**Kick-off: tracked ground research robot**

Our field-robotics group needs a tracked ground robot with a cabin for its computers and a mast for its sensors. It will gather navigation data on farm tracks, building sites and rough grass. We build the robots in our own workshop, about ten a year, and repair them ourselves between trials.

**Driving**
- 5 km/h, with 80 kg on the deck, cabin and mast included.
- A long 15° slope at full load. It must also hold itself there when stopped.
- Kerbs of 120 mm. The belly clears 80 mm when standing at full load.
- 48 V supply, to suit our chargers; 1,300 W of drive power in all; two hours of driving on level ground.

**Size**
- It passes 900 mm doorways and fits a trailer bay 1,150 mm long and 1,200 mm high.
- At most 190 kg ready to drive, for the tail lift.

**Sensors and fittings that we already own**
- A spinning lidar with four M3 threads on a 56 mm circle. Its window must be at least 900 mm above the ground, with a clear view all round.
- Two 150 mm satellite antennas with 5/8-11 threads, at least 500 mm apart so that they give a heading.
- A portable monitor, 350 × 200 × 14 mm, readable from behind.
- Payload plates for M6 slot nuts in two rows 230 mm apart.

**Surroundings and safety**
- Mud, dust, wet grass and puddles. We bring the robot in when it rains.
- A stop button in a 22 mm hole halts the tracks while the computer keeps recording.
- Nobody can reach the top of a moving track from above.

**Cost**
Aim for €25,000 a robot in parts and labour, without lidar, satellite receiver and computer. At ten a year there is no money for tooling that serves only this robot. Processes and suppliers are open.

The designer's answer:

**What the ground asks of the drive**

I allow 135 kg for the base and 25 kg for cabin and mast: 160 kg ready to drive, and 215 kg with 80 kg on the deck. With an assumed rolling resistance of 0.1, a 15° slope takes 215 × 9.81 × (0.259 + 0.097) = 750 N. A turn on the spot, at a friction of 0.8 and over 520 mm of ground contact, takes about 500 N at each track.

The sprocket drives the track's cord at a radius of 86 mm. The slope therefore needs 32 N m a side and the turn 43 N m.

**Two motors that do not fit across the hull**

One motor per side steers without a differential. A motor in line with its sprocket would be simplest, but each is about 190 mm long. Two end to end need 380 mm, before any reducer, and the hull is 354 mm wide inside. A wider hull would use up the doorway. So each motor lies lengthwise and turns a right-angle hollow-shaft reducer of 15:1.

A 650 W motor gives 2.65 N m at 2,340 rpm, or 38 N m at the sprocket at 95 % efficiency. For 3 s it gives 110 N m; the reducer is rated at 120. Nine pins at a 60 mm track pitch move 540 mm a turn, so 156 rpm gives 5 km/h. The motor's 4 N m brake holds about 60 N m at the sprocket, where the slope needs 24.

At 110 N m the track pulls 1.28 kN. With 0.3 kN of tension in each run, the sprocket loads its shaft with 1.9 kN, 25.5 mm outside the outer bearing. That bearing carries 1.9 × 83.5 / 58 = 2.7 kN, which a 6205 takes. The 8 × 7 × 45 key sees about 80 MPa.

**Keeping a sensor head steady on a track**

Fixed road wheels are cheapest, but every stone would rock a lidar a metre up. Rocking bogies share the load yet damp nothing. I use three trailing arms a side, each with a coil-over damper. The wheels rise 31 mm at the front arm and 42 mm at the others before the dampers close. The two front arms give 68 N/mm at the wheel and the other four 23. The last 55 kg of payload, centred on the deck, therefore lowers the robot by about 2 mm (540 / 228), and its tail by about 5.

Each arm is two 5 mm S355 plates welded to a turned pivot tube and hub, on polymer bushes. Wheels run in pairs astride the track's lugs. They are turned from PA6 bar, because a mould would never pay at this volume.

**A track that stays on while the arms move**

When the arms rise, the track goes slack. A fixed tensioner would let it jump its teeth, so the front idler slides on a spring. Compressed by 40 mm at 13 N/mm, the spring pushes with 520 N and puts about 300 N in the track. The idler can move 22 mm forward.

In reverse at peak torque the track pulls the idler back with at least 2.2 kN (1.28 × 1.7). No spring of this size holds that, so a locked jack screw stands 2 mm behind the spring's stem and takes it. The sprocket is at the rear, where it pulls the ground run tight when driving forward.

The idler's axis is 237 mm up. A 120 mm kerb then meets the 45° run below it, since that run begins about 175 mm above ground.

**Hanging the track frame on a thin hull**

Two 5 mm plates inside each track carry arms and idler. They stand on two posts and on the two shafts of the upper rollers. With the robot on one track and a shock factor of 1.5, each support takes an even share of 2,109 × 1.5 / 4 = 790 N at 98 mm from the hull, or 78 N m. A 3 mm side alone would flex, so folded ribs back it. A 16 mm spigot takes the shear and an M12 stud clamps the joint. Posts and shafts are quenched and tempered 42CrMo4. What the joint bears when the load falls unevenly is still to be worked out.

**A tub that keeps water out and costs little**

A bolted frame of profiles with panels would need no welding, but has a joint to seal at every edge. A welded tub of 3 mm laser-cut, folded steel has unbroken seams; its four hatches and both drive openings close on sponge gaskets. Steel is heavier than aluminium, but the mass limit allows it, and it is cheaper to buy and weld. The €25,000 aim settles this, as it does the bar-turned wheels and the bought track.

The 48 V, 30 Ah battery sits forward, against the weight of the drives at the rear. Amplifiers, contactor and controller share one aluminium tray. It is fitted out on the bench and slides in from the rear; the looms follow.

**A vented cabin**

The cabin's supply is about 3 A at 48 V, or 144 W. About 40 W of it goes on to lidar, radio, cameras and monitor, and some 100 W ends as heat inside. A sealed cabin would need large fins. As the robot is kept out of rain, I vent it: four fans in a front door blow inward, and the air leaves through slots in a folded aluminium hood. Blowing outward, they would draw dust in at every slot. Each fan has a filter mat in a frame outside the door, under a cover that unclips by hand. The cabin bolts to two slotted rails 230 mm apart, which take the payload plates when the cabin is off. Most of the right side opens by a screwed hatch, so every socket can be reached.

The two antennas stand at opposite corners, 579 mm apart; along one side they would be 480. The monitor stands on a ledge at the rear. Bridge, pedestal and a printed ball head carry four cameras, with the lidar on top.

**Current, cables and the stop**

Power runs on 16 mm² through a slow 50 A fuse and the isolator to a six-way fuse block. The stop button opens the contactor coil, both brakes and both safe-torque-off inputs. The payload has its own fused way, so the computer stays on. Two M12 leads from the sloping rear panel take power and CAN to the cabin, through split glands.

**Order of building and repair**

The tub is welded and coated, then takes drives, posts, plates, arms and idlers. The track's lugs lie between the sprocket's discs, so each sprocket is built round its track and both slide on from the side. The outer wheels follow. Then come battery, tray, covers, cabin, mast and fenders. To change a track, remove the fender and the outer wheels and rollers, back off the jack screw, pin the idler back with a 6 mm drift and draw the sprocket off with the track.

**Check against the brief**

- Doorway: met, 778 mm wide.
- Trailer bay: met. Length is 1,070 mm over the fenders, which also span the idlers' travel; height is 1,067 mm.
- Mass: about 160 kg estimated; to be weighed.
- Payload of 80 kg: carried in the sums above; to be tested. Cabin and mast use about 25 kg of it, and the rest has no fixing while the cabin covers the rails.
- 5 km/h: met by gearing.
- 15° slope: 32 N m needed, 38 available; to be tested on soft ground. That leaves out heat: what motors and amplifiers give off in the closed hull on a long climb must be worked out. Holding there: met, 60 N m against 24.
- Kerb: the geometry suits it; to be tested.
- Belly: met with the full load centred, about 95 mm at the tail; with the load far back, not shown: how far back its centre may lie must be calculated, then tested.
- 48 V and 1,300 W: met, with a 48 V battery and 2 × 650 W. Can your chargers charge a 48 V LiFePO4 pack, at no more than 10 A? If not, charger or pack must change.
- Two hours: about 550 W on the level (290 W of rolling at 80 % efficiency, 144 for the cabin, 38 for the controls) gives 2.6 h from 1,440 Wh; to be tested.
- Lidar: met, window from 1,006 mm up and nothing beside it. Antennas: met, 579 mm.
- Lidar threads, antenna threads, monitor and stop button: met, with four M3 screws on a 56 mm circle, 5/8-11 bolts, a rear-facing ledge and clamps for 350 × 200 × 14 mm, and a 22.3 mm hole.
- Payload rows: missed with the cabin on, as it covers both rails; met with it off. Do you need plates and cabin at once? If so, the cabin must be shortened to free part of the rails, at the cost of room for its units, and the antennas' mounts must reach further out: 100 mm less cabin would leave the antennas 499 mm apart (√(380² + 324²)).
- Mud and puddles: the hull is gasketed; to be tested. Dust: the cabin's fans blow inward through filter mats; to be tested. If the air may warm by 10 K, 100 W of heat needs 100 / (1.2 × 1,005 × 10) = 0.0083 m³/s, or 30 m³/h; the flow that the mats leave is to be measured.
- Recording after a stop: met by the circuit. Reach from above: met. Fenders and louvred grilles cover the upper run. If the fenders ended with their skirts, 145 mm of track would lie bare in front (123 + 22 of idler travel) and 183 mm behind. So they run on by 161 and 200 mm; less 13 mm for the open mouths of their end caps, that covers 148 and 187. Beside the switch panel their inner flange reaches down to the panel's edge, or a hand on the panel could slip across onto the track.
- €25,000: not costed. Steel tub, turned wheels and bought track serve it; parts and labour must be priced before release. Tooling: suppliers must confirm that the 150 × 60 × 37 track and the 40 × 15 mm rail profile are stock sizes; one that isn't must give way to a stock size, as there is no money for its tooling.

Weak spots that remain: the cabin is not rainproof. Turns on the spot at full load exceed the motors' continuous torque, so a long series will heat them (43 N m against 38): the amplifiers must be set to cut back on the motors' thermistors. Slopes beyond about 19° at full load are for short bursts only. Track tension falls when all arms are up, so tooth jumping needs a trial; if it occurs, the tension spring must be stronger. The lidar's cable runs down outside the head, where a branch can catch it; it needs a guard, which isn't in the model yet. At a wall the fenders' plastic end caps, 38 mm ahead of the track, take the first knock. Some like plugs on the boards are told apart only by marker sleeves. For the stop lead and the controller's supply lead I don't accept that: swapped with a brake lead, the first could leave the button dead, and the second would feed the stop circuit past it. So the supply comes in on a Mini-Fit plug and the stop lead on a 5.08 mm plug with screw flanges. No other lead on the board has either. The power board's 48 V lead, converter leads and GNSS supply lead still lack such plugs: swapped, they could put 48 V on a 24 V unit or 24 V on the 12 V units. Each needs its own plug type before release.

To the buyer: the model that follows still has the full-length cabin, until you answer on the payload rows. The cabin's airflow must be measured before the first dusty trial.

design.py (build123d, millimetres) builds the pieces and their assembly, and ends with product, the parts list, where each made piece names the folder of its shop programs. Its other words: bodies: what moves as one, the first standing still; joins: how the copies of a body hold; joints: a tree, each at 0 in the pose drawn; stops: copies that meet at the end of a range; loops: pins that close a linkage; couples: gears, screws, belts and cables; springs: their two ends; cables: drawn only; order: each copy with the way it comes from, and how far; show: about six seconds of the product at work; carries: the load of its use; yearly: how many are made in a year; spec: the ratings, loads, sizes and flows of such a product; drives: what moves each axis; tools: tool points with their payload; harnesses: wires and cables with their ends, holds and runs, cut to length. Part 1 of 5:

FILE: design.py
"""Tracked ground research robot: a sprung two-track base with an electronics cabin and a sensor mast.

Vehicle frame: x runs rearward, y to the robot's right, z up from the ground.
Hull and fender pieces are drawn in the vehicle frame, cabin pieces about the middle of the cabin floor, head pieces about the head's centre.
"""
import math
from functools import cache

from build123d import *


X, Y, Z = Vector(1, 0, 0), Vector(0, 1, 0), Vector(0, 0, 1)
SIDES = {"left": -1, "right": 1}
BOTH = (-1, 1)


def sin(a): return math.sin(math.radians(a))
def cos(a): return math.cos(math.radians(a))
def tan(a): return math.tan(math.radians(a))
def polar(r, a, about=(0, 0)): return (about[0] + r * cos(a), about[1] + r * sin(a))
def bearing_of(a, b): return math.degrees(math.atan2(b[1] - a[1], b[0] - a[0]))


# ---- Standards
CLEAR = {3: 3.4, 4: 4.5, 5: 5.5, 6: 6.6, 8: 8.5, 10: 10.5, 12: 12.5}  # clearance holes
PITCH = {3: 0.5, 4: 0.7, 5: 0.8, 6: 1, 8: 1.25, 10: 1.5, 12: 1.75, 16: 2}
SEAT_GRIP = 0.02  # bearing housings, N7
CLINCH_HOLE = {3: 4.2, 4: 5.4, 5: 6.4}
STANDOFF_HOLE = 7.1  # self-clinching, M5

# ---- Hull
HULL_HALF, HULL_T, HULL_RIM = 180, 3, 26
HULL_IN, RIM_IN = HULL_HALF - HULL_T, HULL_HALF - HULL_RIM
COVER_HALF = HULL_HALF - 1  # nose plate and switch panel come out between the fenders' flanges
BELLY_Z, DECK_Z, DECK_T, DECK_HALF, GASKET_T = 100, 358, 2, 188, 2
FLOOR_Z, RIM_Z = BELLY_Z + HULL_T, DECK_Z - DECK_T - GASKET_T
NOSE_X, NOSE_Z, NOSE_LEAN, BROW_L = 73, 334, 20, 60
TAIL_X, DECK_END, PANEL_SLOPE = 977, 840, 41
TAIL_Z = DECK_Z - (TAIL_X - DECK_END) * tan(PANEL_SLOPE)
EDGE_Y = 167  # rows of cover screws
DECK_SCREWS = [(x, s * EDGE_Y) for x in (182, 382, 582, 782) for s in BOTH]
NOSE_SCREWS = [(s * y, v) for y, v in ((EDGE_Y, 36), (EDGE_Y, 216), (67, 224)) for s in BOTH]
TAIL_SCREWS = [(s * y, v) for y, v in ((EDGE_Y, 115), (EDGE_Y, 30), (50, 16)) for s in BOTH]
PANEL_SCREWS = [(s * y, v) for y, v in ((EDGE_Y, 22), (EDGE_Y, 163), (67, 163)) for s in BOTH]
PANEL_ROW = 100
PANEL_PARTS = {"stop": (110, 22.3), "isolator": (45, 43), "charge": (-15, 16.2), "CAN": (-65, 16.2), "payload": (-115, 16.2)}  # y, hole
AERIAL_AT, AERIAL_L, SMA_HOLE = (-15, 137), 80, 6.5
ISOLATOR_SCREWS = [(-22, -22), (22, 22), (-22, 22), (22, -22)]
FRAME_DEPTH = HULL_T + GASKET_T  # the welded frames lie a squeezed gasket behind their covers
BULKHEAD_X, DECK_REST_L = (185, 472), 14
RIB_W, RIB_D, SHORT_RIB_Z = 40, 20, 210
RAIL_Y, RAIL_X, RAIL_L, RAIL_W, RAIL_H = 115, 147, 670, 40, 15
RAIL_SCREWS, RAIL_ACCESS, RAIL_FLOOR, RAIL_LIP, RAIL_CAP_L, RAIL_CAP_TOP = (20, 220, 450, 650), 10, 4, 3, 27, 12
RAIL_CATCH, CAP_TONGUE_T, CAP_BARB = 11, 1.5, 0.7

# ---- Inside the hull
BATTERY, BATTERY_X, BATTERY_TRAY_T = (270, 250, 180), 330, 2
BATTERY_TOP = FLOOR_Z + BATTERY_TRAY_T + BATTERY[2]
STRAP_X, STRAP_W, STRAP_T, STRAP_SCREW_Y = (275, 395), 30, 2, 142
STRAP_PAD_Y, STRAP_PAD_T, STRAP_SQUEEZE, SEALING_WASHER = 106, 6, 2, (5, 10, 1)
TRAY_X, TRAY_HALF, TRAY_Z, TRAY_T = (480, 904), 152, 228, 2.5
TRAY_TOP = TRAY_Z + TRAY_T
TRAY_SCREWS = [(x, s * 144) for x in (492, 782) for s in BOTH]
TRAY_WINDOW, TRAY_WINDOW_R = (602, 715, 38, 80), 10
EDGE_STRIP = (1, 2.5)  # wall, depth of its groove
TRAY_TIES = {"fuse": (580, 46, -70), "main front": (614, 3, -15), "main rear": (690, 0, 0), "isolator": (770, -8, 0), "supply": (800, 20, 90),
             "left front": (628, -16, 0), "left rear": (712, -16, 0), "right front": (628, 18, 0), "right rear": (712, 18, 0),
             "coil front": (608, -28, 0), "coil rear": (698, -28, 0), "left brake": (728, -46, 0), "right brake": (728, 44, 0), "clamp": (728, 60, 0),
             "bus": (742, 72, 90), "panel": (842, 10, 90), "stop": (842, 76, 90)}  # x, y, direction
BOARD_T, BOARD_LIFT = 1.6, 10
CONTROLLER, CONTROLLER_AT = (84, 100), (792, -84)
POWER_BOARD, POWER_BOARD_AT = (120, 76), (150, -68)

# ---- Fenders and skirts
FENDER_T, FENDER_Z, FENDER_TOP, SKIRT_Y = 1.5, 387, (220, 352), 381
FENDER_MID = sum(FENDER_TOP) / 2
SKIRT_X, CREASE_Z, HEM_Y, HEM_Z = (131, 840), 181, 359, 143
FENDER_X = (-30, 1040)  # the caps' mouths are 13 deep, and the track reaches from -14, with the idler fully forward, to 1023
PANEL_FENCE = (840, 965, 240)  # the inner flange slopes down between these x to this z, and keeps hands on the switch panel off the track
SKIRT_RAKE = 39.5
SKIRT_HEM, SKIRT_CREASE_END, SKIRT_HEEL_Z = (308, 600), 728, 215
CAP_INSET, CAP_WALL, CAP_SCREW = 8, 2.5, 8  # the sheet ends this far inside its cap
FENDER_BUTTONS, FENDER_SLIDE, FENDER_FLANGE = [(x, 333) for x in (270, 490, 710)], 14, 26
BUTTON_HEAD, BUTTON_NECK = (14, 2.5), (9, 2)  # diameter, length
TOP_GRILLE, TOP_GRILLE_X, TOP_GRILLE_SCREW = (120, 98, 7), (306, 664), 53
SKIRT_GRILLE = [(238, 319), (302, 319), (389, 213), (384, 203), (318, 203), (232, 303)]
SKIRT_LOUVRES = [(250, 306), (296, 306), (372, 213), (324, 213), (246, 301)]
SKIRT_GRILLE_H, SKIRT_GRILLE_SCREWS = 8, [(272, 312.5), (350, 208)]
SKIRT_PORT, SKIRT_PORT_D = (575, 268), 11
SKIRT_SLOTS, SKIRT_SLOT_W, SKIRT_SLOT_TOP = [(350, 233), (408, 253), (466, 273)], 18, 316

# ---- Track and wheels: (x, z) of each axis; widths are measured from the track's middle plane
TRACK_Y, TRACK_W, TRACK_T, TREAD_H, TREAD_DRAFT, TRACK_LINKS, CORD_DEPTH = 278, 150, 25, 9, 22, 37, 7
LUG_H, LUG_ROOT, LUG_TIP = 20, (20, 66), (8, 56)
IDLER, IDLER_R = (95, 237), 62
APPROACH, APPROACH_R = (162, 143), 37
ROAD_R = 53
ROAD = [(x, ROAD_R + TRACK_T) for x in (241, 487, 761)]
SPROCKET, SPROCKET_R = (919, 165), 79
UPPER, UPPER_R = [(235, 268), (816, 268)], 42
WHEEL_IN, WHEEL_W, WHEEL_DISH, WHEEL_BORE = 36, 34, 3, 30
ROAD_HOLES, IDLER_HOLES = (34, 17), (40, 18)  # circle radius, diameter; six each
BOSS_OUT, BOSS_D = 72, 50
BOSS_LIP = 4  # closes in on the axle's thread, as a seat for the wheel nut
HUB_D, HUB_BORE, HUB_HALF, HUB_FLOAT, HUB_BALL = 42, 28, 52, 0.2, 4.8
WHEEL_WEB = HUB_HALF + 2 - WHEEL_IN
AXLE_D, AXLE_RELIEF, AXLE_END = 19, (BOSS_OUT - 5, BOSS_OUT - 1), BOSS_OUT + 17
RELIEF_M12, RELIEF_M16, RELIEF_L, STUD_L, POST_STUD_L = 9.4, 13, 3, 27, 24  # threaded ends
ROLLER_COLLAR, ROLLER_THREAD, SKIRT_THREAD = 22, 24, 13
HUB_BEARING, ROLLER_BEARING, DRIVE_BEARING = (15, 32, 9), (20, 42, 16), (25, 52, 15)  # 6002, 3004, 6205
ROLLER_IN, ROLLER_W, ROLLER_GAP = 37, 30, 11
ROLLER_GROOVE = (44.5, 1.85)  # DIN 472, 42

# ---- Track frame and suspension
FRAME_IN, PLATE_T, ARM_IN = 28, 5, 21
FRAME_OUT, ARM_OUT = FRAME_IN + PLATE_T, ARM_IN + PLATE_T
POSTS, POST_D, POST_SEAT, POST_WASHER_T = [(335, 206), (585, 206)], 40, 20, 6
SPIGOT_D, SPIGOT_L, STUD_COLLAR_T = 16, 5.5, 5
FRONT_PIVOT, FRONT_EYE = (172, 200), (214, 143)
ARM_L, ARM_EYE, ARM_SLOPE, ARM_PIVOT_R, ARM_HUB_R = 150, 69, 46, 19, 28
ARM_NOSE_R = APPROACH_R - LUG_H - 2  # the lugs pass it when an obstacle lays the track on the approach roller
ROLLER_SEAT = FRAME_OUT + ROLLER_GAP
ROLLER_OUT = ROLLER_SEAT + ROLLER_BEARING[2]
PIVOTS = [FRONT_PIVOT] + [polar(ARM_L, 180 - ARM_SLOPE, w) for w in ROAD[1:]]
LOW_EYES = [FRONT_EYE] + [polar(ARM_EYE, -ARM_SLOPE, p) for p in PIVOTS[1:]]
DAMPER_L, DAMPER_STROKE, DAMPER_DROOP, DAMPER_ANGLES = 125, 24, 7, (55, 59, 59)  # at ride height, and how far it shuts and opens from there
TOP_EYES = [polar(DAMPER_L, a, e) for a, e in zip(DAMPER_ANGLES, LOW_EYES)]
EYE_W, EYE_BORE = 14, 12
SPRING_D, SPRING_FITTED, SPRING_FOOT = 40, 88, 21
# Coil springs with ground ends: outside, wire, active coils, free and fitted length. The robot's weight and the track's tension hold them at the fitted length.
ARM_SPRING = (SPRING_D, 6, 6, 98, SPRING_FITTED)  # 56 N/mm, 560 N: the belly stays over 90 at full payload
FRONT_SPRING = (SPRING_D, 6.5, 6.75, 97, SPRING_FITTED)  # 72 N/mm, 645 N: it also bears the track's pull in reverse and under the brake
TUBE_D, TUBE_BORE, TUBE_HALF, SLEEVE_D = 26, 18, 26.8, 16
SPACER_D, SPACER_BORE, SLEEVE_BORE, EYE_SPACER_BORE = 26, 20.2, 10.2, 8.2

# ---- Sprung idler: distances rearward from its axis
TENSION_TRAVEL = (-22, 2)  # forward it takes up 38 of track, more than all three arms free at full bump; back, it meets the jack screw
FORK_TIP = 4
FITTING_TRAVEL, FITTING_PIN, FITTING_PIN_D = 12, (26, 25), 6.5
CARRIER_TAIL, CARRIER_PLAY, GUIDE_AT, GUIDE_D, GUIDE_THREAD, GUIDE_WASHER_T = 33, 0.3, (76, 27), 12, 21, 1.6
STEM_D, STEM_L, STEM_SPIGOT, STEM_NECK, STEM_FLANGE_T = 22, 55, (12, 11), (17, 4), 3
TENSION_BAR_X, TENSION_BAR_T, TENSION_BAR_H, TENSION_TAB, TENSION_SEAT = 201, 12, 38, 14, (33, 2)
STEM_X = IDLER[0] + CARRIER_TAIL
TENSION_SPRING_X = STEM_X + STEM_NECK[1] + STEM_FLANGE_T
TENSION_SPRING = (32, 4, 9, 108, TENSION_BAR_X + TENSION_SEAT[1] - TENSION_SPRING_X)  # 13 N/mm: 300 N in the track at ride height, 135 N at full bump
JACK_L, JACK_WASHER_T, JACK_TRAVEL = 45, 4, (TENSION_TRAVEL[1] - FITTING_TRAVEL, TENSION_TRAVEL[1])
JACK_NUT_X, JACK_HEAD_X = TENSION_BAR_X + TENSION_BAR_T + JACK_WASHER_T, STEM_X + STEM_L + TENSION_TRAVEL[1] + JACK_L

# ---- Track drive: distances outward from the hull's side
DRIVE_PINS, PIN_CIRCLE, DISC_T, DISC_RECESS = 9, 60, 10, (83, 4)
HEAD_D, HEAD_T, HEAD_CIRCLE, HEAD_PILOT, CAP_T = 52, 12, 20, 20, 3
PIN_L, PIN_HEEL_R, PIN_HORN, PIN_HORN_R, PEG_AT, PEG_D, PEG_L = 70, 9, (13, 7), 5, 11, 6, 4  # about its screw, x outward
DISC_SEAT = TRACK_Y + PIN_L // 2 - HULL_HALF
DRIVE_FLANGE, DRIVE_BOSS, DRIVE_CIRCLE, REDUCER_PILOT = (96, 10), (62, 90), 40, 68
DRIVE_GASKET_D, DRIVE_GASKET_T, DRIVE_RECESS = 90, 1.5, 1  # sponge, squeezed by a third when the flange's rim meets the hull
DRIVE_SEATS, SEAL = (7, 65), (35, 52, 7)
SHAFT_END, KEY, KEY_AT = -62, (8, 7, 45), -32  # DIN 6885 A
CLIP_GROOVE = (23.9, 1.3)  # DIN 471, 25
REDUCER, REDUCER_REACH, RATIO, MOTOR_CIRCLE = 90, 115, 15, 45

# ---- Cabin, about the middle of its floor's top face
FLOOR_T, SKIN_T = 4, 2
CABIN = Pos(490, 0, DECK_Z + RAIL_H + FLOOR_T)
CABIN_HALF_L, CABIN_HALF_W, CABIN_H, SIDE_LEAN, END_LEAN = 328, 156, 198, 12, 15
FLOOR_SCREWS = [(a * 228, b * RAIL_Y) for a in BOTH for b in BOTH]
WALL_STUDS = [(-260, s * 88) for s in BOTH]
WALL_TOP = CABIN_H - SKIN_T - 0.5
FRAME_STAYS, DOOR_STAYS, STAY_EYE_Z = [(-261, s * 84) for s in BOTH], [(-s * 72, 165) for s in BOTH], 13
FLOOR_EAR = (280, 311.5, 45)  # from, to, height
LOW_SCREW_V, HIGH_SCREW_V, HOOD_SCREW_IN = 37, 137, 14
WINDOW, PANE_LAP = [(39, 2), (248, 2), (208, 146), (51, 146)], 4
VENTS, VENT_PITCH, VENT, VENT_V, VENT_SLANT = 18, 30, (24, 6), 177, 15
FANS, FAN, FAN_HOLES = [(s * 36, v) for v in (70, 141) for s in BOTH], (50, 15), 40
FAN_FILTER = (52, 7, 2)  # side, depth, thickness under the screws' heads
HINGE_Y, HINGE_AXIS, HINGE_SCREW, HINGE_LEAF = 74, (-4, 3.5), 11, 1.5
HINGE_FLOOR_X, HINGE_DOOR_V, LATCH_V = -317, 17, 179
WALL_GROMMETS, WHIP_AT = {"payload": (-70, 19), "CAN": (-25, 19), "monitor": (20, 140)}, (20, 14)
COAX_HOLES, MOUNT_SCREWS, FITTING_SCREWS = [(-130, 158), (-135, VENT_V)], [(-225, 174), (-225, 189)], [(0, 55), (0, 105)]
HOOD_HEM, SERVICE_GAP, SIDE_HATCH = -12, (260, 215, 151), (286, 250, 164)  # on the right: half lengths at the hem and at the top, and height
SIDE_HATCH_SCREWS = [(0, 158)] + [(s * u, v) for s in BOTH for u, v in ((272, 12), (240, 142))]
MOUNT_ROOF_SCREW = (MOUNT_SCREWS[0][0], -96)
SAUCER_AT, SAUCER_D, MOUNT_H = (-240, -162, 206), 150, 38
MONITOR, MONITOR_AT, MONITOR_LEAN = (350, 200, 14), (352, 0, 31), 9
LEDGE_SCREWS = [(s * y, 13) for y in (100, 125) for s in BOTH]
CHEEK, CHEEK_T, CHEEK_SCREWS = [(-38, -8, 2), (-14, -16, 4), (26, -16, 2), (26, 4, 2), (14, 10, 2), (-38, 20, 2)], 6, [(-7, -10), (3, -10)]  # about the monitor's back and foot
CLAMP_Y, CLAMP_SCREW_V = 55, (166, 184)

# ---- Mast
MAST_T, MAST_PLATE = 3, (420, 220)
MAST_Z = CABIN_H + MAST_T
MAST_SCREWS = [(a * 199, b * 60) for a in BOTH for b in BOTH]
BRIDGE_Z, BRIDGE_FOOT, BRIDGE_TOP_L, BRIDGE_WINDOW = 315, (189, 109), 172, (110, 56)
BRIDGE_STUDS = [(a * 150, b * 90) for a in BOTH for b in BOTH]
ROOF_PORTS = {"camera": (-75, -50), "radio": (0, -35), "lidar": (135, 0)}
BRIDGE_PORTS = {"camera": (-124, -50), "lidar": (135, 0)}
PEDESTAL_Z, PEDESTAL_FOOT, PEDESTAL_LEAN = 410, (85, 81), 10
PEDESTAL_PORT = (46, 68)
PEDESTAL_SCREWS = [(a * 97, b * 45) for a in BOTH for b in BOTH]
HEAD_PLATE_D, HEAD_PLATE_T, HEAD_PLATE_CIRCLE, BOWL_CIRCLE = 190, 5, 50, 85
HEAD_R, HEAD_WALL, HEAD_FOOT, HEAD_TOP = 103, 3, -80, 90
HEAD = CABIN * Pos(0, 0, PEDESTAL_Z + HEAD_PLATE_T - HEAD_FOOT)
DOME_KEY, DOME_KEY_W, DOME_KEY_PLAY = 4, 4, 0.3
LENS_Z, CAMERA_R, CAMERA, CAMERA_SCREW = -12, 86, 28, (-10, 19)
LATCH_R, LATCH_SCREWS, KEEPER_SCREWS = 104, [(-11, -14), (11, -14)], [(-12, 21), (12, 21)]
PATCH_AZIMUTHS, PATCH_RISE, PATCH, PATCH_PAD = (135, -45), 38, (46, 68, 18), (40, 56, 3)
ADAPTER, ADAPTER_H, ADAPTER_CIRCLE, LIDAR_CIRCLE, LIDAR_DOWEL = 104, 14, 38, 28, 16
RADIO_BOX, RADIO_BOX_X, RADIO_BOX_V, RADIO_BOX_SCREWS, RADIO_SCREW_V = (160, 164, 20), -8, 16, [(-68, 88), (68, 88)], (68, 139)
COAX_D = 2.8
MAST_HOLE, WALL_HOLE, COAX_HOLE_D = 28, 19, 7  # the first two pass a plug
CABLE_D = {"camera": 6, "radio": 4, "lidar": 6, "payload": 5.5, "CAN": 4.5, "monitor": 4}

# ---- Outer faces: local z points out of the product
NOSE_FACE = Plane((NOSE_X, 0, NOSE_Z), Y, (-cos(NOSE_LEAN), 0, -sin(NOSE_LEAN)))
BROW_FACE = Plane((NOSE_X, 0, NOSE_Z), Y, (-sin(NOSE_LEAN), 0, cos(NOSE_LEAN)))
PANEL_FACE = Plane((TAIL_X, 0, TAIL_Z), Y, (sin(PANEL_SLOPE), 0, cos(PANEL_SLOPE)))
TAIL_FACE = Plane((TAIL_X, 0, BELLY_Z), Y, X)
SIDE_FACE = Plane((0, -CABIN_HALF_W, 0), X, (0, -cos(SIDE_LEAN), sin(SIDE_LEAN)))
FAR_SIDE_FACE = Plane((0, CABIN_HALF_W, 0), -X, (0, cos(SIDE_LEAN), sin(SIDE_LEAN)))
FRONT_FACE = Plane((-CABIN_HALF_L, 0, 0), -Y, (-cos(END_LEAN), 0, sin(END_LEAN)))
REAR_FACE = Plane((CABIN_HALF_L, 0, 0), Y, (cos(END_LEAN), 0, sin(END_LEAN)))
BRIDGE_FACE = Plane((RADIO_BOX_X, -BRIDGE_FOOT[1], MAST_Z), X, SIDE_FACE.z_dir)
PEDESTAL_FRONT = Plane((-PEDESTAL_FOOT[0], 0, BRIDGE_Z), -Y, (-cos(PEDESTAL_LEAN), 0, sin(PEDESTAL_LEAN)))
MONITOR_BACK = Plane(MONITOR_AT, Y, (cos(MONITOR_LEAN), 0, sin(MONITOR_LEAN)))
HALF_TURN = Rot(0, 0, 180)

# ---- Tie mounts in the cabin, by the piece that they stick on: its face, and u, v and direction of each
TIE_MOUNT = (19, 4.6)
TIE_MOUNTS = {"Cabin floor": (Plane.XY, {"front": (-170, -45, 0), "middle": (-50, -42, 0), "rear": (55, -42, 0), "data": (-20, 105, 0)}),
              "Door frame": (Plane.XY.offset(SKIN_T), {"sill": (-265, -65, 0)}),
              "Rear wall": (Plane.XY.offset(SKIN_T), {"payload": (268, -70, 0), "CAN": (268, -25, 0), "whip": (268, 20, 0)}),
              "Door": (Plane(FRONT_FACE.origin, Y, -FRONT_FACE.z_dir), {"door": (0, 62, 90), "fan tie": (0, 100, 90)}),
              "Hood": (Plane((0, 0, CABIN_H - SKIN_T), X, -Z), {"roof": (0, -80, 0)})}


# ======== Features: each works on the BuildPart that is open

def level(z): return Plane.XY.offset(z)
def elevation(y): return Plane.XZ.offset(-y)  # sketch in (x, z) at this y; it extrudes toward -y
def point(plane, u, v, w=0): return plane.origin + plane.x_dir * u + plane.y_dir * v + plane.z_dir * w
def v_at(plane, z, w=0): return (z - point(plane, 0, 0, w).Z) / plane.y_dir.Z
def seat(at, way, across=None): return Plane(origin=at, x_dir=across, z_dir=way).location
def seats(plane, spots, w=0): return [plane.location * Pos(u, v, w) for u, v in spots]
def behind(places, depth): return [p * Pos(0, 0, -depth) * Rot(180, 0, 0) for p in places]
def ring(radius, count, first=0): return [polar(radius, first + 360 * k / count) for k in range(count)]
def box_corners(u0, u1, v0, v1, r=0): return [(u0, v0, r), (u1, v0, r), (u1, v1, r), (u0, v1, r)]
def centred(l, w, r=0): return box_corners(-l / 2, l / 2, -w / 2, w / 2, r)
def lifted(plane, corners, w=0): return [(*point(plane, c[0], c[1], w), *c[2:]) for c in corners]
def way_of(place, way=Z): return (place * Pos(way)).position - place.position
def spot_of(place, at): return (place * Pos(at)).position


def outline(corners, closed=True):
    """A wire through corners (x, y, z) or (x, y, z, radius)."""
    spots, turns = [Vector(*tuple(c)[:3]) for c in corners], []
    for k, (corner, p) in enumerate(zip(map(tuple, corners), spots)):
        if len(corner) > 3 and corner[3]:
            a, b = (spots[k - 1] - p).normalized(), (spots[(k + 1) % len(spots)] - p).normalized()
            half, r = a.get_angle(b) / 2, corner[3]
            turns.append([p + a * (r / tan(half)), p + (a + b).normalized() * (r / sin(half) - r), p + b * (r / tan(half))])
        else:
            turns.append([p])
    edges = []
    for turn, onward in zip(turns, turns[1:] + turns[:closed]):
        if len(turn) == 3:
            edges.append(Edge.make_three_point_arc(*turn))
        if (onward[0] - turn[-1]).length > 1e-6:
            edges.append(Edge.make_line(turn[-1], onward[0]))
    return Wire(edges)


def sketch(plane, corners, w=0):
    return Face(outline(lifted(plane, corners, w)))


def inset(corners, by):
    """The corners of a convex outline, moved inward."""
    spots, moved = [Vector(c[0], c[1]) for c in corners], []
    for k, p in enumerate(spots):
        a, b = (spots[k - 1] - p).normalized(), (spots[(k + 1) % len(spots)] - p).normalized()
        q = p + (a + b).normalized() * (by / sin(a.get_angle(b) / 2))
        moved.append((q.X, q.Y, *corners[k][2:]))
    return moved


def wrap(circles, plane=Plane.XY):
    """The taut outline round circles (centre, radius), given anticlockwise."""
    leave = [bearing_of(a, b) - math.degrees(math.acos((ra - rb) / math.dist(a, b))) for (a, ra), (b, rb) in zip(circles, circles[1:] + circles[:1])]
    edges = []
    for k, (centre, r) in enumerate(circles):
        start, turn, (onward, r_on) = leave[k - 1], (leave[k] - leave[k - 1]) % 360, circles[(k + 1) % len(circles)]
        edges.append(Edge.make_three_point_arc(*(point(plane, *polar(r, start + turn * f, centre)) for f in (0, 0.5, 1))))
        edges.append(Edge.make_line(point(plane, *polar(r, leave[k], centre)), point(plane, *polar(r_on, leave[k], onward))))
    return edges


def pad(plane, corners, w0, w1, mode=Mode.ADD):
    """Extrudes an outline on a plane from w0 to w1 along its normal."""
    extrude(sketch(plane, corners, w0), w1 - w0, dir=plane.z_dir, mode=mode)


def pocket(plane, outlines, w0, w1):
    add([Solid.extrude(sketch(plane, corners, w0), plane.z_dir * (w1 - w0)) for corners in outlines], mode=Mode.SUBTRACT)


def bosses(places, d, z0, z1, mode=Mode.ADD):
    add([Solid.make_cylinder(d / 2, z1 - z0, Plane(p * Pos(0, 0, z0))) for p in places], mode=mode)


def holes(places, d, depth):
    bosses(places, d, -depth, 0, Mode.SUBTRACT)


def blind_taps(places, d, depth):
    """Tapped holes, with the tap drill running on for three pitches."""
    holes(places, d, depth)
    holes(places, round(d - PITCH[d], 1), depth + 3 * PITCH[d])


def slot(a, b, width):
    """The outline of a round-ended slot between two centres."""
    way, r = bearing_of(a, b), width / 2
    return [(*polar(r * math.sqrt(2), way + turn, end), r) for end, turn in ((a, 135), (a, -135), (b, -45), (b, 45))]


def turned(profile, mode=Mode.ADD, at=Location()):
    """Revolves corners (r, z) or (r, z, chamfer) about z."""
    spots, cut = [Vector(c[0], 0, c[1]) for c in profile], []
    for k, (corner, p) in enumerate(zip(profile, spots)):
        cut += [p + (q - p).normalized() * corner[2] for q in (spots[k - 1], spots[(k + 1) % len(spots)])] if len(corner) > 2 else [p]
    add(Solid.revolve(Face(outline(cut)), 360, Axis.Z).moved(at), mode=mode)


def sleeve(bore, d, length, edge=0.5):
    with BuildPart() as part:
        turned([(bore / 2, 0), (d / 2, 0, edge), (d / 2, length, edge), (bore / 2, length)])
    return part.part


def folded(t, out, base, *flanges):
    """Sheet metal of thickness t, bent at an inside radius of t, from the sharp corners of its outer faces.

    base looks toward out. A flange is (number of the face that it hangs on, corners, relief slots); its first two corners lie on the bend,
    and each relief slot runs (from, to) along the bend from the first corner."""
    corners = [base] + [f[1] for f in flanges]
    faces = [Face(outline(c)) for c in corners]
    normal = faces[0].normal_at()
    normals, bends, cuts = [normal if normal.dot(out) > 0 else -normal], [], [[] for _ in faces]
    for child, (parent, own, *slots) in enumerate(flanges, 1):
        a, b = (Vector(*tuple(c)[:3]) for c in own[:2])
        along, length = (b - a).normalized(), (b - a).length
        back = normals[parent].cross(along)
        back = back if faces[parent].is_inside((a + b) / 2 + back * 0.5, 1e-3) else -back
        onward = faces[child].normal_at().cross(along)
        onward = onward if faces[child].is_inside((a + b) / 2 + onward * 0.5, 1e-3) else -onward
        angle, sense = (-back).get_angle(onward), 1 if onward.dot(normals[parent]) < 0 else -1
        normals.append(normals[parent] * cos(angle) - back * (sense * sin(angle)))
        radius = 2 * t if sense > 0 else t
        setback = radius * tan(angle / 2)

        def strip(s0, s1, way, depth):
            return Face(outline([a + along * s0 - way, a + along * s1 - way, a + along * s1 + way * depth, a + along * s0 + way * depth]))

        free = [any((Vector(*tuple(c)[:3]) - end).length < 1e-3 for c in corners[parent]) for end in (a, b)]
        cuts[child].append(strip(-8 * t, length + 8 * t, onward, setback))
        cuts[parent].append(strip(-8 * t * free[0], length + 8 * t * free[1], back, setback))
        cuts[parent] += [strip(s, s + 1.5 * t, back, setback + 0.6 * t) for s, is_free in zip((-1.5 * t, length), free) if not is_free]
        for s0, s1 in slots:
            cuts[parent].append(strip(s0, s1, back, setback + t))
            cuts[child].append(strip(s0, s1, onward, setback + t))
        bends.append((parent, child, a, along, length, back * setback, onward * setback, sense * radius, slots))
    faces = [max(f.cut(*c).faces(), key=lambda piece: piece.area) for f, c in zip(faces, cuts)]
    solids = [Solid.extrude(f, n * -t) for f, n in zip(faces, normals)]
    for parent, child, a, along, length, back, onward, radius, slots in bends:
        reach = [[s for v in map(Vector, faces[k].vertices()) if (v - a - step).cross(along).length < 1e-4 and -8 * t < (s := (v - a).dot(along)) < length + 8 * t]
                 for k, step in ((parent, back), (child, onward))]
        stops = [max(map(min, reach)), *(s for pair in sorted(slots) for s in pair), min(map(max, reach))]
        ways = [normals[parent], (normals[parent] + normals[child]).normalized(), normals[child]]
        for s0, s1 in zip(stops[::2], stops[1::2]):
            centre = a + back + along * s0 - normals[parent] * radius
            skin, core = ([centre + w * r for w in ways] for r in (radius, radius - t))
            section = Wire([Edge.make_three_point_arc(*skin), Edge.make_line(skin[2], core[2]), Edge.make_three_point_arc(*core[::-1]), Edge.make_line(core[0], skin[0])])
            solids.append(Solid.extrude(Face(section), along * (s1 - s0)))
    add(solids)


# ======== Hull

def across(half, a, b):
    """A face that spans the hull between two (x, z) points."""
    return [(a[0], -half, a[1]), (a[0], half, a[1]), (b[0], half, b[1]), (b[0], -half, b[1])]


def under(plane, v, w=-HULL_T):
    p = point(plane, 0, v, w)
    return (p.X, p.Z)


def hull_corners(depth, top):
    """Tip, chin, heel, hip, nape and crown, this far under the covers' outer faces."""
    return [under(NOSE_FACE, depth, -depth), under(NOSE_FACE, v_at(NOSE_FACE, BELLY_Z, -depth), -depth), (TAIL_X - depth, BELLY_Z),
            under(PANEL_FACE, depth * tan(45 - PANEL_SLOPE / 2), -depth), *(under(face, v_at(face, top, -depth), -depth) for face in (PANEL_FACE, BROW_FACE))]


SIDE_EDGE, PANEL_V = hull_corners(HULL_T, DECK_Z - DECK_T), v_at(PANEL_FACE, RIM_Z, -HULL_T)
TIP, CHIN, HEEL, HIP, NAPE, CROWN = hull_corners(FRAME_DEPTH, RIM_Z)
DECK_REST_X = RAIL_X + RAIL_L - DECK_REST_L
# The hull's four hatches: the frame's face, where gasket and window begin and end on it, and the standoffs that the cover is drawn onto
HATCHES = {"Nose": (NOSE_FACE.offset(-FRAME_DEPTH), (6, 244), (31, 210), NOSE_SCREWS),
           "Tail": (TAIL_FACE.offset(-FRAME_DEPTH), (4, 133), (25, 119), TAIL_SCREWS),
           "Panel": (PANEL_FACE.offset(-FRAME_DEPTH), (6, 176), (24, 150), PANEL_SCREWS),
           "Deck": (Plane((0, 0, RIM_Z), -Y, Z), (145, 834), (160, DECK_REST_X), [(y, x) for x, y in DECK_SCREWS])}


def side_seats(s, y, spots):
    """Places at (x, z) spots, y out from the middle on side s, that look outward."""
    return [seat((x, s * y, z), Y * s, X) for x, z in spots]


def make_hull_side():
    """Sketched in the vehicle's (x, z); the covers bear on its edges."""
    face = level(HULL_T)
    with BuildPart() as part:
        pad(Plane.XY, [(*SIDE_EDGE[0], 4), *SIDE_EDGE[1:]], 0, HULL_T)
        holes(seats(face, [SPROCKET]), REDUCER_PILOT + 0.4, HULL_T)
        holes(seats(face, [polar(DRIVE_CIRCLE, 45 + 90 * k, SPROCKET) for k in range(4)]), CLEAR[6], HULL_T)
        holes(seats(face, POSTS + UPPER), SPIGOT_D, HULL_T)
        holes(seats(face, FENDER_BUTTONS), CLINCH_HOLE[5], HULL_T)
    return part.part


def hatch(name):
    face, _, window, standoffs = HATCHES[name]
    pocket(face, [box_corners(-RIM_IN, RIM_IN, *window, 4)], -HULL_T, 0)
    holes(seats(face, standoffs), STANDOFF_HOLE, HULL_T)


def make_belly():
    """The floor, folded up into the frame behind the nose plate."""
    with BuildPart() as part:
        folded(HULL_T, -Z, across(HULL_IN, CHIN, HEEL), (0, across(HULL_IN, CHIN, TIP)))
        hatch("Nose")
        holes(seats(level(FLOOR_Z), [(x, s * STRAP_SCREW_Y) for x in STRAP_X for s in BOTH]), CLEAR[5], HULL_T)
        holes(seats(level(FLOOR_Z), unit_screws("Brake chopper")), 4, HULL_T)
    return part.part


def make_hull_frame():
    """The brow and the frames under deck, switch panel and tail plate, in one piece"""
    with BuildPart() as part:
        folded(HULL_T, Z, across(HULL_IN, CROWN, NAPE), (0, across(HULL_IN, CROWN, under(BROW_FACE, -FRAME_DEPTH - HULL_T, -FRAME_DEPTH))),
               (0, across(HULL_IN, NAPE, HIP)), (2, across(HULL_IN, HIP, (HEEL[0], FLOOR_Z))))
        for name in ("Deck", "Panel", "Tail"):
            hatch(name)
    return part.part


def side_rib(foot):
    """A channel that takes a post's bending moment off the hull's side; y is the height above ground"""
    half, head = RIB_W / 2, RIM_Z - HULL_T - 1
    with BuildPart() as part:
        folded(HULL_T, -Z, lifted(Plane.XY, box_corners(-half, half, foot, head)),
               *[(0, [(s * half, foot, 0), (s * half, head, 0), (s * half, head, RIB_D), (s * half, foot, RIB_D)]) for s in BOTH])
        holes([Pos(0, z, HULL_T) for _, z in (POSTS[0], UPPER[0]) if z > foot], SPIGOT_D, HULL_T)
    return part.part


def make_side_rib(): return side_rib(FLOOR_Z)
def make_short_rib(): return side_rib(SHORT_RIB_Z)


def make_bulkhead():
    top, nip = RIM_Z - HULL_T, 8
    with BuildPart() as part:
        pad(Plane.YZ, [(s * y, z) for s in BOTH for y, z in ((HULL_IN - nip, FLOOR_Z), (HULL_IN, FLOOR_Z + nip), (HULL_IN, top - nip), (HULL_IN - nip, top))[::s]], 0, HULL_T)
        for s in BOTH:  # these carry the deck under the rails
            pad(Plane.YZ, box_corners(s * RAIL_Y - RAIL_W / 2, s * RAIL_Y + RAIL_W / 2, top, DECK_Z - DECK_T), 0, HULL_T)
        pocket(Plane.YZ, [box_corners(-135, 135, FLOOR_Z + 35, top - 20, 25)], 0, HULL_T)
    return part.part


def make_tray_ledge():
    rib, room = POSTS[1][0], RIB_W / 2 + 0.5
    with BuildPart() as part:
        pad(Plane.XY, box_corners(BULKHEAD_X[1] + HULL_T + 1, UPPER[1][0] - RIB_W / 2, 135, HULL_IN), -HULL_T / 2, HULL_T / 2)
        pocket(Plane.XY, [box_corners(575, 736, 120, 146, 3), box_corners(rib - room, rib + room, HULL_IN - RIB_D - 0.5, HULL_HALF)], -HULL_T / 2, HULL_T / 2)  # round the amplifier's nuts and the rib
        holes(seats(level(HULL_T / 2), TRAY_SCREWS), CLINCH_HOLE[5], HULL_T)
    return part.part


def make_battery_tray():
    x, half = BATTERY[0] / 2 + BATTERY_TRAY_T + 0.5, 110
    with BuildPart() as part:
        folded(BATTERY_TRAY_T, -Z, across(half, (-x, 0), (x, 0)), *[(0, across(half, (s * x, 0), (s * x, 30))) for s in BOTH])
        pocket(Plane.XY, [centred(180, 140, 20)], 0, BATTERY_TRAY_T)
    return part.part


def make_battery_strap():
    y, top, foot = BATTERY[1] / 2 + STRAP_T + 0.5, BATTERY_TOP + STRAP_PAD_T - STRAP_SQUEEZE + STRAP_T, FLOOR_Z + STRAP_T

    def band(a, b): return [(-STRAP_W / 2, *a), (STRAP_W / 2, *a), (STRAP_W / 2, *b), (-STRAP_W / 2, *b)]
    with BuildPart() as part:
        folded(STRAP_T, Z, band((-y, top), (y, top)), *[(0, band((s * y, top), (s * y, foot))) for s in BOTH],
               *[(k, band((s * y, foot), (s * (STRAP_SCREW_Y + 10), foot))) for k, s in enumerate(BOTH, 1)])
        holes(seats(level(foot), [(0, s * STRAP_SCREW_Y) for s in BOTH]), CLINCH_HOLE[5], STRAP_T)
    return part.part


def make_battery_pad():
    """Sponge at its free thickness; the strap squeezes it by a third"""
    with BuildPart() as part:
        pad(Plane.XY, centred(STRAP_W, STRAP_W, 2), 0, STRAP_PAD_T)
    return part.part


def make_nose_plate():
    tip = (NOSE_X, NOSE_Z)
    with BuildPart() as part:
        folded(HULL_T, -X, across(COVER_HALF, tip, under(NOSE_FACE, v_at(NOSE_FACE, BELLY_Z), 0)), (0, across(COVER_HALF, tip, under(BROW_FACE, -BROW_L, 0))))
        holes(seats(NOSE_FACE, NOSE_SCREWS), CLEAR[5], HULL_T)
    return part.part


def make_tail_plate():
    with BuildPart() as part:
        pad(Plane.XY, box_corners(-HULL_HALF, HULL_HALF, 0, SIDE_EDGE[3][1] - BELLY_Z, 2), -HULL_T, 0)
        holes(seats(Plane.XY, TAIL_SCREWS), CLEAR[5], HULL_T)
    return part.part


def make_switch_panel():
    with BuildPart() as part:
        pad(Plane.XY, box_corners(-COVER_HALF, COVER_HALF, 1.5, PANEL_V, 2), -HULL_T, 0)
        holes(seats(Plane.XY, PANEL_SCREWS), CLEAR[5], HULL_T)
        for y, d in PANEL_PARTS.values():  # the stop button's is the 22 mm hole of IEC 60947-5-1
            holes([Pos(y, PANEL_ROW)], d, HULL_T)
        holes([Pos(PANEL_PARTS["isolator"][0] + u, PANEL_ROW + v) for u, v in ISOLATOR_SCREWS], CLINCH_HOLE[4], HULL_T)
        holes([Pos(AERIAL_AT)], SMA_HOLE, HULL_T)
    return part.part


def make_deck():
    crease = v_at(BROW_FACE, DECK_Z, DECK_T)
    lip = [(-DECK_HALF, crease), (DECK_HALF, crease), (HULL_IN, -34), (80, -23), (-80, -23), (-HULL_IN, -34)]  # narrows between the fenders
    top = across(DECK_HALF, under(BROW_FACE, crease, DECK_T), (DECK_END - 0.5, DECK_Z))
    with BuildPart() as part:
        folded(DECK_T, Z, top[:2] + [(*c, 4) for c in top[2:]], (0, lifted(BROW_FACE, lip, DECK_T)))
        holes(seats(level(DECK_Z), DECK_SCREWS), CLEAR[5], DECK_T)
        holes(seats(level(DECK_Z), [(RAIL_X + x, s * RAIL_Y) for x in RAIL_SCREWS for s in BOTH]), CLINCH_HOLE[5], DECK_T)
    return part.part


def gasket(name, notches=()):
    """Closed-cell EPDM sponge at its free thickness; the cover squeezes it by a third"""
    (_, band, window, standoffs), t = HATCHES[name], GASKET_T + 1
    with BuildPart() as part:
        pad(Plane.XY, box_corners(1 - HULL_IN, HULL_IN - 1, *band, 3), 0, t)
        pocket(Plane.XY, [box_corners(-RIM_IN, RIM_IN, *window, 4), *notches], 0, t)
        holes(seats(level(t), standoffs), STANDOFF_HOLE, t)
    return part.part


def make_nose_gasket(): return gasket("Nose")
def make_tail_gasket(): return gasket("Tail")
def make_panel_gasket(): return gasket("Panel")


def make_deck_gasket():
    half = RAIL_W / 2 + 1
    return gasket("Deck", [box_corners(s * RAIL_Y - half, s * RAIL_Y + half, DECK_REST_X - 5, RAIL_X + RAIL_L + 1, 2) for s in BOTH])


def make_deck_rest():
    """Carries the deck under a rail's rear end"""
    with BuildPart() as part:
        pad(Plane.XY, box_corners(0, DECK_REST_L, -RAIL_W / 2, RAIL_W / 2, 1), 0, GASKET_T)
    return part.part


# Slot 8 profile for M6 slot nuts, in (y, z)
RAIL_SECTION = [(s * y, z) for s in BOTH for y, z in ((RAIL_W / 2, 0), (RAIL_W / 2, RAIL_H - 1), (RAIL_W / 2 - 1, RAIL_H), (4.1, RAIL_H), (4.1, RAIL_H - RAIL_LIP), (8.2, RAIL_H - RAIL_LIP), (8.2, RAIL_FLOOR))[::-s]]
RAIL_VOIDS = [[(s * y, z) for y, z in ((11, 3), (17.5, 3), (17.5, 12), (11, 12))] for s in BOTH]


def make_rail():
    spots = [(x, 0) for x in RAIL_SCREWS]
    with BuildPart() as part:
        pad(Plane.YZ, RAIL_SECTION, 0, RAIL_L)
        pocket(Plane.YZ, RAIL_VOIDS, 0, RAIL_L)
        holes(seats(level(RAIL_H), spots), RAIL_ACCESS, RAIL_LIP)
        holes(seats(level(RAIL_FLOOR), spots + [(RAIL_CATCH, 0), (RAIL_L - RAIL_CATCH, 0)]), CLEAR[5], RAIL_FLOOR)
    return part.part


def make_rail_cap():
    with BuildPart() as part:
        pad(Plane.XZ, [(0, 0), (RAIL_CAP_L, 0), (RAIL_CAP_L, 3), (RAIL_CAP_TOP, RAIL_H), (0, RAIL_H)], -RAIL_W / 2, RAIL_W / 2)
        pocket(Plane.XY, [box_corners(3, 17, -11, 11, 2)], RAIL_H - 7, RAIL_H)
        for void in RAIL_VOIDS:  # tenons
            loft([sketch(Plane.YZ, inset(void, by), w) for by, w in ((0.2, 0), (0.2, -10), (0.8, -12))], ruled=True)
        barb, tip, back = 2 - RAIL_CATCH, -RAIL_CATCH - 3, RAIL_FLOOR + CAP_TONGUE_T  # a tongue that snaps into a hole in the slot's floor
        pad(Plane.XZ, [(0, RAIL_FLOOR), (0, back), (tip, back), (tip, RAIL_FLOOR + 0.4), (tip + 1, RAIL_FLOOR)], -6, 6)
        pad(Plane.XZ, [(barb, RAIL_FLOOR), (tip + 1, RAIL_FLOOR), (barb - 1, RAIL_FLOOR - CAP_BARB), (barb, RAIL_FLOOR - CAP_BARB)], -1.5, 1.5)
    return part.part


# ======== Fenders

CREASE_X = SKIRT_X[0] + (DECK_Z - CREASE_Z) * tan(SKIRT_RAKE)
CHAMFER = FENDER_Z - DECK_Z
CAP_HALF = SKIRT_Y - FENDER_MID


def cap_place(s, end):
    return Pos(FENDER_X[end], s * FENDER_MID, DECK_Z) * Rot(0, 0, 180 * end)


def cap_seats():
    """The three screws of a fender cap, on the sheet's outer face."""
    rise, x = 11, CAP_INSET + CAP_SCREW
    return [Pos(x + CHAMFER, 0, CHAMFER)] + [seat((x + rise + 1, s * (CAP_HALF - rise), rise), (0, s, 1)) for s in BOTH]


@cache
def fender(s):
    """Mounting flange, crown and skirt, folded from one sheet; flange and crown run on past the skirt, over idler and sprocket."""
    x0, x1 = FENDER_X[0] + CAP_INSET, FENDER_X[1] - CAP_INSET
    fence0, fence1, fence_z = PANEL_FENCE
    top0, top1, knee = x0 + CHAMFER, x1 - CHAMFER, FENDER_Z - (FENDER_TOP[0] - HULL_HALF)
    inner, outer, skirt, hull, hem = (s * y for y in (*FENDER_TOP, SKIRT_Y, HULL_HALF, HEM_Y))
    shoulder, crown_slots = inner - s * CHAMFER, [(a - top0, b - top0) for a, b in ((328, 433), (530, 635))]
    with BuildPart() as part:
        folded(FENDER_T, Z, [(top0, inner, FENDER_Z), (top1, inner, FENDER_Z), (top1, outer, FENDER_Z), (top0, outer, FENDER_Z)],
               (0, [(top0, inner, FENDER_Z), (top1, inner, FENDER_Z), (x1, shoulder, DECK_Z), (x1, hull, knee), (x0, hull, knee), (x0, shoulder, DECK_Z)], *crown_slots),
               (1, [(x0, hull, knee), (x1, hull, knee), (x1, hull, fence_z, 10), (fence1, hull, fence_z, 20), (fence0, hull, knee - FENDER_FLANGE, 20), (x0, hull, knee - FENDER_FLANGE, 3)]),
               (0, [(top0, outer, FENDER_Z), (top1, outer, FENDER_Z), (x1, skirt, DECK_Z), (x0, skirt, DECK_Z)], *crown_slots),
               (3, [(SKIRT_X[0], skirt, DECK_Z), (SKIRT_X[1], skirt, DECK_Z), (SKIRT_X[1], skirt, SKIRT_HEEL_Z, 45), (SKIRT_CREASE_END, skirt, CREASE_Z),
                    (CREASE_X, skirt, CREASE_Z)], (118, 223), (297, 402), (476, 581)),
               (4, [(CREASE_X, skirt, CREASE_Z), (SKIRT_CREASE_END, skirt, CREASE_Z), (SKIRT_HEM[1], hem, HEM_Z, 40), (SKIRT_HEM[0], hem, HEM_Z, 30)], (80, 285)))
        holes(side_seats(s, HULL_HALF + FENDER_T, [(x - FENDER_SLIDE, z) for x, z in FENDER_BUTTONS]), BUTTON_HEAD[0] + 1, FENDER_T)  # keyholes
        pocket(elevation(hull), [slot((x - FENDER_SLIDE, z), (x + 1, z), BUTTON_NECK[0] + 0.6) for x, z in FENDER_BUTTONS], -FENDER_T, FENDER_T)
        holes(side_seats(s, SKIRT_Y, UPPER), CLEAR[6], FENDER_T)
        holes(side_seats(s, SKIRT_Y, [SKIRT_PORT]), SKIRT_PORT_D, FENDER_T)
        holes(side_seats(s, SKIRT_Y, SKIRT_GRILLE_SCREWS), 2.5, FENDER_T)
        gills = [[(x, SKIRT_SLOT_TOP, 1.5), (x + SKIRT_SLOT_W, SKIRT_SLOT_TOP, 1.5), (x + SKIRT_SLOT_W + (SKIRT_SLOT_TOP - z) * tan(SKIRT_RAKE), z, 1.5),
                  (x + (SKIRT_SLOT_TOP - z) * tan(SKIRT_RAKE), z, 1.5)] for x, z in SKIRT_SLOTS]
        pocket(elevation(skirt), gills + [inset(SKIRT_LOUVRES, 1)], -2, 2)
        for x in TOP_GRILLE_X:
            crown = Plane((x, s * FENDER_MID, FENDER_Z))
            pocket(crown, [centred(92, 72, 5)], -FENDER_T, 0)
            holes(seats(crown, [(a * TOP_GRILLE_SCREW, 0) for a in BOTH]), 2.5, FENDER_T)
        holes([cap_place(s, end) * p for end in (0, 1) for p in cap_seats()], 2.7, FENDER_T)
    return part.part


def make_left_fender(): return fender(-1)
def make_right_fender(): return fender(1)


def make_fender_button():
    """The fender's keyholes slide onto three of these"""
    (head, thick), (neck, length) = BUTTON_HEAD, BUTTON_NECK
    with BuildPart() as part:
        turned([(CLEAR[5] / 2, 0), (head / 2, 0), (head / 2, thick, 0.8), (neck / 2, thick), (neck / 2, thick + length), (CLEAR[5] / 2, thick + length)])
    return part.part

def make_fender_cap():
    """A stepped arch that sleeves the end of the fender's crown."""
    steps, top, foot = 7, CHAMFER + CAP_WALL, 0.5
    rise, half, length = (top - foot) / steps, CAP_HALF + CAP_WALL * math.sqrt(2), CAP_INSET + 2 * CAP_SCREW
    stairs = [(k * rise, foot + (k + up) * rise) for k in range(steps) for up in (0, 1)]

    def arch(half, height): return [(-half, 0), (half, 0), (half - height, height), (height - half, height)]
    with BuildPart(mode=Mode.PRIVATE) as room:
        pad(Plane.YZ, arch(CAP_HALF, CHAMFER), 0, 80)
        pad(Plane.XZ, [(CAP_INSET - 0.5, 0), (80, 0), (80, top), (CAP_INSET - 0.5 + top, top)], -half, half, Mode.INTERSECT)
    with BuildPart() as part:
        pad(Plane.YZ, arch(half, top), 0, 80)
        pad(Plane.XZ, stairs + [(length + top - 2, top), (length, foot)], 1.5 - half, half - 1.5, Mode.INTERSECT)
        pocket(Plane.YZ, [arch(53, 14)], 0, 80)
        add(room.part, mode=Mode.SUBTRACT)
        bosses(cap_seats(), 3.9, -0.5, CAP_WALL + 0.5, Mode.SUBTRACT)
    return part.part


def make_top_grille():
    l, w, h = TOP_GRILLE
    rim = [(a * u, b * v) for a, b, flip in ((1, 1, 1), (-1, 1, -1), (-1, -1, 1), (1, -1, -1)) for u, v in ((l / 2, w / 2 - 12), (l / 2 - 12, w / 2))[::flip]]
    with BuildPart() as part:
        loft([sketch(Plane.XY, rim), sketch(Plane.XY, rim, 2), sketch(Plane.XY, inset(rim, 5), h)], ruled=True)
        pocket(Plane.XY, [centred(92, 72, 4)], 0, h)
        for k in range(8):  # louvres
            x = -43 + 11 * k
            pad(Plane.XZ, [(x, 0), (x + 3, 0), (x + 9, h - 1), (x + 6, h - 1)], -37, 37)
        bosses([Pos(a * TOP_GRILLE_SCREW, 0) for a in BOTH], 1.7, 0, h - 1.3, Mode.SUBTRACT)
    return part.part


def make_left_skirt_grille():
    face, h = elevation(-SKIRT_Y), SKIRT_GRILLE_H
    fall = Plane(point(face, *SKIRT_LOUVRES[0]), (sin(SKIRT_RAKE), 0, -cos(SKIRT_RAKE)), (-cos(SKIRT_RAKE), 0, -sin(SKIRT_RAKE)))
    with BuildPart(mode=Mode.PRIVATE) as louvres:
        for k in range(12):
            u = 4 + 12 * k
            pad(fall, [(u, 0), (u + 3.5, 0), (u + 11, h - 1), (u + 7.5, h - 1)], -80, 40)
        pad(face, inset(SKIRT_LOUVRES, -1), 0, h, Mode.INTERSECT)
    with BuildPart() as part:
        loft([sketch(face, SKIRT_GRILLE), sketch(face, SKIRT_GRILLE, 5), sketch(face, inset(SKIRT_GRILLE, 3), h)], ruled=True)
        pocket(face, [SKIRT_LOUVRES], 0, h)
        add(louvres.part)
        bosses(seats(face, SKIRT_GRILLE_SCREWS), 1.7, 0, h - 2, Mode.SUBTRACT)
    return part.part


def make_right_skirt_grille():
    left = make_left_skirt_grille()
    with BuildPart() as part:
        mirror(left, Plane.XZ)
    return part.part


def edge_trim(s):
    """A bead of push-on edge profile round the skirt's free edge."""
    skirt, hem, drop = s * (SKIRT_Y - FENDER_T / 2), s * (HEM_Y - FENDER_T / 2), 4
    edge = outline([(SKIRT_X[0] + drop * tan(SKIRT_RAKE), skirt, DECK_Z - drop), (CREASE_X, skirt, CREASE_Z, 12), (SKIRT_HEM[0], hem, HEM_Z, 30), (SKIRT_HEM[1], hem, HEM_Z, 40),
                    (SKIRT_CREASE_END, skirt, CREASE_Z, 30), (SKIRT_X[1], skirt, SKIRT_HEEL_Z, 45), (SKIRT_X[1], skirt, DECK_Z - drop)], closed=False)
    sheet = fender(s)
    with BuildPart() as part:
        with BuildSketch(Plane(edge @ 0, Y, edge % 0)):
            Circle(5)
        sweep(path=edge)
        add(sheet, mode=Mode.SUBTRACT)
    return part.part


def make_left_edge_trim(): return edge_trim(-1)
def make_right_edge_trim(): return edge_trim(1)


# ======== Track and wheels

TRACK_WHEELS = [(SPROCKET, SPROCKET_R), (UPPER[1], UPPER_R), (UPPER[0], UPPER_R), (IDLER, IDLER_R), (ROAD[0], ROAD_R), (ROAD[2], ROAD_R)]
TREAD_POCKET = [(-15, 62), (-3, 62), (14, 41), (14, 32), (5, 32), (-15, 52)]
FIRST_LUG = -6  # where a lug lies on the sprocket, just off the pin that drives it


def track_line(depth):
    return wrap([(centre, r + depth) for centre, r in TRACK_WHEELS], Plane.XZ)


def track_stations(shift=0):
    """A plane on the inner face at each pitch of the cord: x along the track, z outward."""
    cord, planes = track_line(CORD_DEPTH), []
    length, start = sum(e.length for e in cord), cord[0] @ 0
    first = math.radians(FIRST_LUG - bearing_of(SPROCKET, (start.X, start.Z))) * (SPROCKET_R + CORD_DEPTH)
    for k in range(TRACK_LINKS):
        run = (first + (k + shift) * length / TRACK_LINKS) % length
        for edge in cord:
            if run <= edge.length:
                break
            run -= edge.length
        along = edge % (run / edge.length)
        planes.append(Plane(edge @ (run / edge.length) - Y.cross(along) * CORD_DEPTH, along, Y.cross(along)))
    return planes


def make_track():
    """A bought endless track, in its running shape; its aramid cord, which lies at CORD_DEPTH, is left undrawn"""
    half, floor, over = TRACK_W / 2, TRACK_T - TREAD_H, TRACK_T + 1
    flare = (over - floor) * tan(TREAD_DRAFT)

    def tapered(plane, low, w0, high, w1): return Solid.make_loft([outline(lifted(plane, low, w0)), outline(lifted(plane, high, w1))], ruled=True)
    with BuildPart() as part:
        extrude(Face(Wire(track_line(TRACK_T))), half, both=True)
        chamfer([e for e in part.edges() if abs(abs(e.center().Y) - half) < 1e-3], TREAD_H - 1)
        extrude(Face(Wire(track_line(0))), half, both=True, mode=Mode.SUBTRACT)
        add([tapered(p, centred(*LUG_TIP), -LUG_H, centred(*LUG_ROOT), 0.5) for p in track_stations()])
        groove = [(a * u, b * v) for a, b, flip in ((1, 1, 1), (-1, 1, -1), (-1, -1, 1), (1, -1, -1)) for u, v in ((7, 9), (0.6, 11), (0.6, 55), (4, half + 2))[::flip]]
        mouth = [(u + math.copysign(flare, u), v + math.copysign(flare, v)) for u, v in groove]
        add([tapered(p, groove, floor, mouth, over) for p in track_stations()], mode=Mode.SUBTRACT)
        pockets = [[(u, s * v) for u, v in TREAD_POCKET] for s in BOTH]
        add([tapered(p, inset(c, flare), floor, c, over) for p in track_stations(0.5) for c in pockets], mode=Mode.SUBTRACT)
    return part.part
